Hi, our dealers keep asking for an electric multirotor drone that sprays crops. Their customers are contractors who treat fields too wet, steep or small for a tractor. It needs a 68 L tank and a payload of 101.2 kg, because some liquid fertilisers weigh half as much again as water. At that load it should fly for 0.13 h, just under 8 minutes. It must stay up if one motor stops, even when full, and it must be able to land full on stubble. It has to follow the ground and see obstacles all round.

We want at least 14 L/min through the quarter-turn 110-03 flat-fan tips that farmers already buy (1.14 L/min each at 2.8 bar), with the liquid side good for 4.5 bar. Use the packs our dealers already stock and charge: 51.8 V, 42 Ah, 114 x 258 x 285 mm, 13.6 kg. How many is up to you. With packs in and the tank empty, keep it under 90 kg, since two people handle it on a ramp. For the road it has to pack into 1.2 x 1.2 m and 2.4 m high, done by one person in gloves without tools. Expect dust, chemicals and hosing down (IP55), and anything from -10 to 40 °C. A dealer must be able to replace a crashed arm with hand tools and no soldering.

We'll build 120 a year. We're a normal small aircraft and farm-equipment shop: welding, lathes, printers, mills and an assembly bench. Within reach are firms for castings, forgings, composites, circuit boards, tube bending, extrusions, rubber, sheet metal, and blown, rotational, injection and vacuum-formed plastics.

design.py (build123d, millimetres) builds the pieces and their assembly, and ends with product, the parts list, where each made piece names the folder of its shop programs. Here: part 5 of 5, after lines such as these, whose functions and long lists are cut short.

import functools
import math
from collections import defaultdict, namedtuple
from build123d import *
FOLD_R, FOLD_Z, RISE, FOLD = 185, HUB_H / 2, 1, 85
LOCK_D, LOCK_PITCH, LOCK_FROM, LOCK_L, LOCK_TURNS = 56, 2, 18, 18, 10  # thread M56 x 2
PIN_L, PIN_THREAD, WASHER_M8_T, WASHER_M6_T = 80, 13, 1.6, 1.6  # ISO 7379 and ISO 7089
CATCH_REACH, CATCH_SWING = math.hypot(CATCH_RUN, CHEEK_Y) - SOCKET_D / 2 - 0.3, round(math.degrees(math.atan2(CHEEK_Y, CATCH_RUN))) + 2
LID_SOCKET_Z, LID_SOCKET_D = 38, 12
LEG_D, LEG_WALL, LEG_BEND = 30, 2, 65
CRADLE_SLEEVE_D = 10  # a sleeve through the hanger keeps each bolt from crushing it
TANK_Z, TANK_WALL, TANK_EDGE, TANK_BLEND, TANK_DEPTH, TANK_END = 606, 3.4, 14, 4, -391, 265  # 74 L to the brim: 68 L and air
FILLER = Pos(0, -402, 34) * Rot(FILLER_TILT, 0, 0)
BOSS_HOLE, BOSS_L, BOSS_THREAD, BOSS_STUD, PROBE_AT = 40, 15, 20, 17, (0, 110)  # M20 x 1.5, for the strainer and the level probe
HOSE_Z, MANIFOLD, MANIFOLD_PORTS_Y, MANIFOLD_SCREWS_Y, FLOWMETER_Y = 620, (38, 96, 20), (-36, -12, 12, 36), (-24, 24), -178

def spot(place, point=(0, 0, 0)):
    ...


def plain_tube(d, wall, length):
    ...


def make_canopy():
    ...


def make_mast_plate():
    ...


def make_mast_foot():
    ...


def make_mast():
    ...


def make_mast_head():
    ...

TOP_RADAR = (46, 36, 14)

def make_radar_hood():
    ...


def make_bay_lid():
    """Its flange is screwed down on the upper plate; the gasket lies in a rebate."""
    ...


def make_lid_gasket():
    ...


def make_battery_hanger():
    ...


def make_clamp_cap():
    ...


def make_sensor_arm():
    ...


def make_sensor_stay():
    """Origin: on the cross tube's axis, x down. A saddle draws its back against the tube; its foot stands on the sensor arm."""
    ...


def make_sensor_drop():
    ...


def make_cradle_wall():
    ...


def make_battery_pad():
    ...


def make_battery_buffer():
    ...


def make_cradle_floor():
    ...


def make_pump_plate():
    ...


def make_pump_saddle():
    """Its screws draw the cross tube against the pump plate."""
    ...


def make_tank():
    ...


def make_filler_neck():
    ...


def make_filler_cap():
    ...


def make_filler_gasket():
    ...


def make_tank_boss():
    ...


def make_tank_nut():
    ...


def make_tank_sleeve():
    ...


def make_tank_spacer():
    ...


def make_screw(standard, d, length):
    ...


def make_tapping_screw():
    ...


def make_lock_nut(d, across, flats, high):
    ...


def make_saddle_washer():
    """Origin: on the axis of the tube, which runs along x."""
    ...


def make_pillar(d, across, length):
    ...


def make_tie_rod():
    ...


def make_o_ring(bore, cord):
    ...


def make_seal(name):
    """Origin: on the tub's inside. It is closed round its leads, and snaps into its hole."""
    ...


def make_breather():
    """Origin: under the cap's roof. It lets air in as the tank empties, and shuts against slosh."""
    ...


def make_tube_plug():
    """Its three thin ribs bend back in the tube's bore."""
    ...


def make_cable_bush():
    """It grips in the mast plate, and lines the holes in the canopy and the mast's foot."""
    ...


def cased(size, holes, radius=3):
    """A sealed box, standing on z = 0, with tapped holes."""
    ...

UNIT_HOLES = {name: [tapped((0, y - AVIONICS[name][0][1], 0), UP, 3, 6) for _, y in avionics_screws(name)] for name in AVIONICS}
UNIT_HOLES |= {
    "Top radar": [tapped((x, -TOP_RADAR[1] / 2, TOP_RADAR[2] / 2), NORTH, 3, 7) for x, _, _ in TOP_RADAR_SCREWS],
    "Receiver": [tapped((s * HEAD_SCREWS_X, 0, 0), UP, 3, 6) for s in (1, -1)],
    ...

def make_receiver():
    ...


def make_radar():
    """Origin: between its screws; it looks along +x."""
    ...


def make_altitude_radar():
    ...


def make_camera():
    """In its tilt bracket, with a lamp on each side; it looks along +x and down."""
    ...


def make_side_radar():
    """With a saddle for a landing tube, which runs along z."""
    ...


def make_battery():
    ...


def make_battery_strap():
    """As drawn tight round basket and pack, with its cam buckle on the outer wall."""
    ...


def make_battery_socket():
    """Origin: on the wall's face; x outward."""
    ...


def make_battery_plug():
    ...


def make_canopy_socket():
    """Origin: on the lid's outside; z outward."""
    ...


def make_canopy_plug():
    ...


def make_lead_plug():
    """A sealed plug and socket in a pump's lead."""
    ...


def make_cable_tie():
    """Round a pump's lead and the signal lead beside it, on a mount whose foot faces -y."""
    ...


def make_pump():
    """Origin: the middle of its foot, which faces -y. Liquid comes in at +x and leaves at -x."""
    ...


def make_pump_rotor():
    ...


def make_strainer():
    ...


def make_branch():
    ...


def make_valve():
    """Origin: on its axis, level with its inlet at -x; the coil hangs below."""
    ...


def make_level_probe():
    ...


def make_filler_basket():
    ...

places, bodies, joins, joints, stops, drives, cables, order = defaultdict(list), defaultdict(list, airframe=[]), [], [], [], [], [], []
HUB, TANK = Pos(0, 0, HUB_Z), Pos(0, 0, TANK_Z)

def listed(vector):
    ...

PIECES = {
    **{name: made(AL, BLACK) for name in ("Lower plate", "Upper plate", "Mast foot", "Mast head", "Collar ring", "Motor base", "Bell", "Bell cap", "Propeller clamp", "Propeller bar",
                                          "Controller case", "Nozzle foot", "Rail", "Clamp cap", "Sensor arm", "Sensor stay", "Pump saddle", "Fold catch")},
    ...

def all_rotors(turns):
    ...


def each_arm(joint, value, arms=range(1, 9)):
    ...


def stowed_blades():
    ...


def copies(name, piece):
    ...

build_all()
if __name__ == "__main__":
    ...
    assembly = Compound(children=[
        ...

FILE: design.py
        *copies("Pump seal", make_seal("Pump seal")),  # Pump seal
        *copies("Radar seal", make_seal("Radar seal")),  # Radar seal
        *copies("Lead seal", make_seal("Lead seal")),  # Lead seal
        *copies("Bay vent", make_seal("Bay vent")),  # Bay vent
        *copies("Bay lid", make_bay_lid()),  # Bay lid
        *copies("Lid gasket", make_lid_gasket()),  # Lid gasket
        *copies("Canopy socket", make_canopy_socket()),  # Canopy socket
        *copies("Socket nut", make_pillar(LID_SOCKET_D, 18, 6)),  # Socket nut
        *copies("Canopy plug", make_canopy_plug()),  # Canopy plug
        *copies("Battery hanger", make_battery_hanger()),  # Battery hanger
        *copies("Tube plug", make_tube_plug()),  # Tube plug
        *copies("Clamp cap", make_clamp_cap()),  # Clamp cap
        *copies("Cradle floor", make_cradle_floor()),  # Cradle floor
        *copies("Cradle wall", make_cradle_wall()),  # Cradle wall
        *copies("Battery pad", make_battery_pad()),  # Battery pad
        *copies("Battery buffer", make_battery_buffer()),  # Battery buffer
        *copies("Cradle sleeve", plain_tube(CRADLE_SLEEVE_D, 1.8, LEG_D)),  # Cradle sleeve
        *copies("Washer M6", plain_tube(12, 2.8, WASHER_M6_T)),  # Washer M6
        *copies("Lock nut M6", make_lock_nut(6, 10, 5.2, 7)),  # Lock nut M6
        *copies("Tank", make_tank()),  # Tank
        *copies("Filler neck", make_filler_neck()),  # Filler neck
        *copies("Tank boss", make_tank_boss()),  # Tank boss
        *copies("Boss seal", make_o_ring(BOSS_THREAD, 2)),  # Boss seal
        *copies("Level probe", make_level_probe()),  # Level probe
        *copies("Tank sleeve", make_tank_sleeve()),  # Tank sleeve
        *copies("Tank spacer", make_tank_spacer()),  # Tank spacer
        *copies("Saddle washer", make_saddle_washer()),  # Saddle washer
        *copies("Tie rod", make_tie_rod()),  # Tie rod
        *copies("Tank nut", make_tank_nut()),  # Tank nut
        *copies("Pump plate", make_pump_plate()),  # Pump plate
        *copies("Pump", make_pump()),  # Pump
        *copies("Pump rotor", make_pump_rotor()),  # Pump rotor
        *copies("Pump saddle", make_pump_saddle()),  # Pump saddle
        *copies("Strainer", make_strainer()),  # Strainer
        *copies("Branch", make_branch()),  # Branch
        *copies("Valve", make_valve()),  # Valve
        *copies("Sensor arm", make_sensor_arm()),  # Sensor arm
        *copies("Sensor stay", make_sensor_stay()),  # Sensor stay
        *copies("Radar", make_radar()),  # Radar
        *copies("Sensor drop", make_sensor_drop()),  # Sensor drop
        *copies("Altitude radar", make_altitude_radar()),  # Altitude radar
        *copies("Camera", make_camera()),  # Camera
        *copies("Side radar", make_side_radar()),  # Side radar
        *copies("Cable tie", make_cable_tie()),  # Cable tie
        *copies("Lead plug", make_lead_plug()),  # Lead plug
        *copies("Canopy", make_canopy()),  # Canopy
        *copies("Mast plate", make_mast_plate()),  # Mast plate
        *copies("Mast foot", make_mast_foot()),  # Mast foot
        *copies("Cable bush", make_cable_bush()),  # Cable bush
        *copies("Mast", make_mast()),  # Mast
        *copies("Mast head", make_mast_head()),  # Mast head
        *copies("Receiver", make_receiver()),  # Receiver
        *copies("Radar hood", make_radar_hood()),  # Radar hood
        *copies("Top radar", cased(TOP_RADAR, UNIT_HOLES["Top radar"])),  # Top radar
        *copies("Tapping screw 2.9x9.5", make_tapping_screw()),  # Tapping screw 2.9x9.5
        *copies("Battery", make_battery()),  # Battery
        *copies("Battery strap", make_battery_strap()),  # Battery strap
        *copies("Battery socket", make_battery_socket()),  # Battery socket
        *copies("Battery plug", make_battery_plug()),  # Battery plug
        *copies("Filler basket", make_filler_basket()),  # Filler basket
        *copies("Filler cap", make_filler_cap()),  # Filler cap
        *copies("Breather", make_breather()),  # Breather
        *copies("Filler gasket", make_filler_gasket()),  # Filler gasket
        *copies("Button screw M3x10", make_screw("ISO7380", 3, 10)),  # Button screw M3x10
        *copies("Button screw M3x5", make_screw("ISO7380", 3, 5)),  # Button screw M3x5
        *copies("Button screw M3x6", make_screw("ISO7380", 3, 6)),  # Button screw M3x6
        *copies("Button screw M3x8", make_screw("ISO7380", 3, 8)),  # Button screw M3x8
        *copies("Button screw M4x10", make_screw("ISO7380", 4, 10)),  # Button screw M4x10
        *copies("Button screw M4x30", make_screw("ISO7380", 4, 30)),  # Button screw M4x30
        *copies("Button screw M4x6", make_screw("ISO7380", 4, 6)),  # Button screw M4x6
        *copies("Button screw M4x8", make_screw("ISO7380", 4, 8)),  # Button screw M4x8
        *copies("Button screw M5x12", make_screw("ISO7380", 5, 12)),  # Button screw M5x12
        *copies("Button screw M5x20", make_screw("ISO7380", 5, 20)),  # Button screw M5x20
        *copies("Button screw M6x16", make_screw("ISO7380", 6, 16)),  # Button screw M6x16
        *copies("Button screw M6x45", make_screw("ISO7380", 6, 45)),  # Button screw M6x45
        *copies("Cap screw M3x10", make_screw("ISO4762", 3, 10)),  # Cap screw M3x10
        *copies("Cap screw M4x12", make_screw("ISO4762", 4, 12)),  # Cap screw M4x12
        *copies("Cap screw M4x16", make_screw("ISO4762", 4, 16)),  # Cap screw M4x16
        *copies("Cap screw M4x20", make_screw("ISO4762", 4, 20)),  # Cap screw M4x20
        *copies("Cap screw M4x25", make_screw("ISO4762", 4, 25)),  # Cap screw M4x25
        *copies("Cap screw M5x16", make_screw("ISO4762", 5, 16)),  # Cap screw M5x16
        *copies("Cap screw M5x25", make_screw("ISO4762", 5, 25)),  # Cap screw M5x25
        *copies("Cap screw M6x16", make_screw("ISO4762", 6, 16)),  # Cap screw M6x16
    ])

    for name, piece in PIECES.items():
        if "bought" not in piece:
            piece["folder"] = name.lower().replace(" ", "_")
    screws = {name: {"bought": {"Cap": "ISO4762 ", "Button": "ISO7380 "}[name.split()[0]] + name.split()[-1]} for name in places if name not in PIECES}

    product = {
        "name": "Eight-rotor crop spraying drone",
        "yearly": 120,
        "pieces": PIECES | screws,
        "bodies": bodies,
        # Screws without a lock nut go in with threadlocker, which is not listed
        "joins": joins,
        "joints": joints,
        "stops": stops,
        "drives": drives,
        "tools": [{"on": "Tank-1", "at": [0, 0, TANK_Z - 140], "payload_kg": 101.2}],
        "balances": True,
        "carries": [{"on": ["Tank-1"], "newtons": 993}],
        # 51.8 V; 400 A in hover with 68 L, 560 A at 181.6 kg, 944 A at most: two 42 Ah packs in parallel, each through two 250 A plugs and 25 mm2 leads, to the two bus rings.
        #   The battery leads join each ring at four places, so its 78 mm2 carry two motors' current at most. Each pack has its own protection; the motors' feeds have no fuse, which would drop the aircraft.
        #   8 motors, each 50 to 70 A in hover and 118 A at most: bus rings, 150 A connector, two 10 AWG wires in the harness, driver board, three 10 AWG phases, stator. No brake; sensorless.
        #   Power board, 8 A from the rings by two 2.5 mm2 leads: a 10 A fuse and an XT30 plug each for the two pumps (2.2 A) and the power module (3 A). Each pump's driver switches its solenoid valve (12 V, 0.4 A).
        # 12 V, 8 A from the power module, by an XT30 plug into the board: a self-resetting fuse for each of four radar leads (the rear one feeds two radars), camera, flowmeter, level probe and two valves, 2.6 A in all.
        # 12 V, 1 A from the power module: the radio alone. Each arm lamp hangs on its driver board.
        # 5 V, 5 A from the power module: flight controller, and from it the status lamp and, through the canopy's plug, the two receivers and the top radar.
        # Throttle: each driver has a PWM pair of its own from the flight controller, through its arm's connector.
        # CAN, 250 kbit/s, stubs under 1.5 m: one bus for the radars, one for pumps, flowmeter and probe, each ended in the flight controller and on the board; a third for the canopy.
        # There is no stop button: the motors are stopped by radio, and pulling the four plugs isolates the aircraft.
        "cables": cables,
        "order": order,
        "show": [{"move": all_rotors(4) | {"pump 1": 2160, "pump 2": 2160}, "seconds": 2.5, "steady": True},
                 {"move": stowed_blades() | each_arm("lock {}", 360 * LOCK_TURNS), "seconds": 1},
                 {"move": each_arm("fold {}", FOLD, (1, 3, 5, 7)), "seconds": 1.2},
                 {"move": each_arm("fold {}", FOLD, (2, 4, 6, 8)), "seconds": 1.2},
                 {"move": each_arm("catch {}", CATCH_SWING), "seconds": 0.5}],
        "spec": {"grams": 80400, "volts": 51.8, "watts": 29000, "run_hours": 0.13, "ip": 55,
                 "loads": [{"on": "Motor mount-1", "newtons": 334, "way": [0, 0, 1]}, {"in": "Manifold-1", "bar": 4.5}],
                 "flows": [{"of": "water", "bar": 0.05, "in": listed(spot(TANK * FILLER, (0, 0, 10))), "out": [0, 0, TANK_Z + TANK_DEPTH - 1], "bore": 8},
                           {"of": "water", "bar": 4.5, "in": [0, 8 - MANIFOLD[1] / 2, HOSE_Z], "out": [MANIFOLD[0] / 2 - 8, MANIFOLD_PORTS_Y[-1], HOSE_Z], "bore": 4}]},
    }
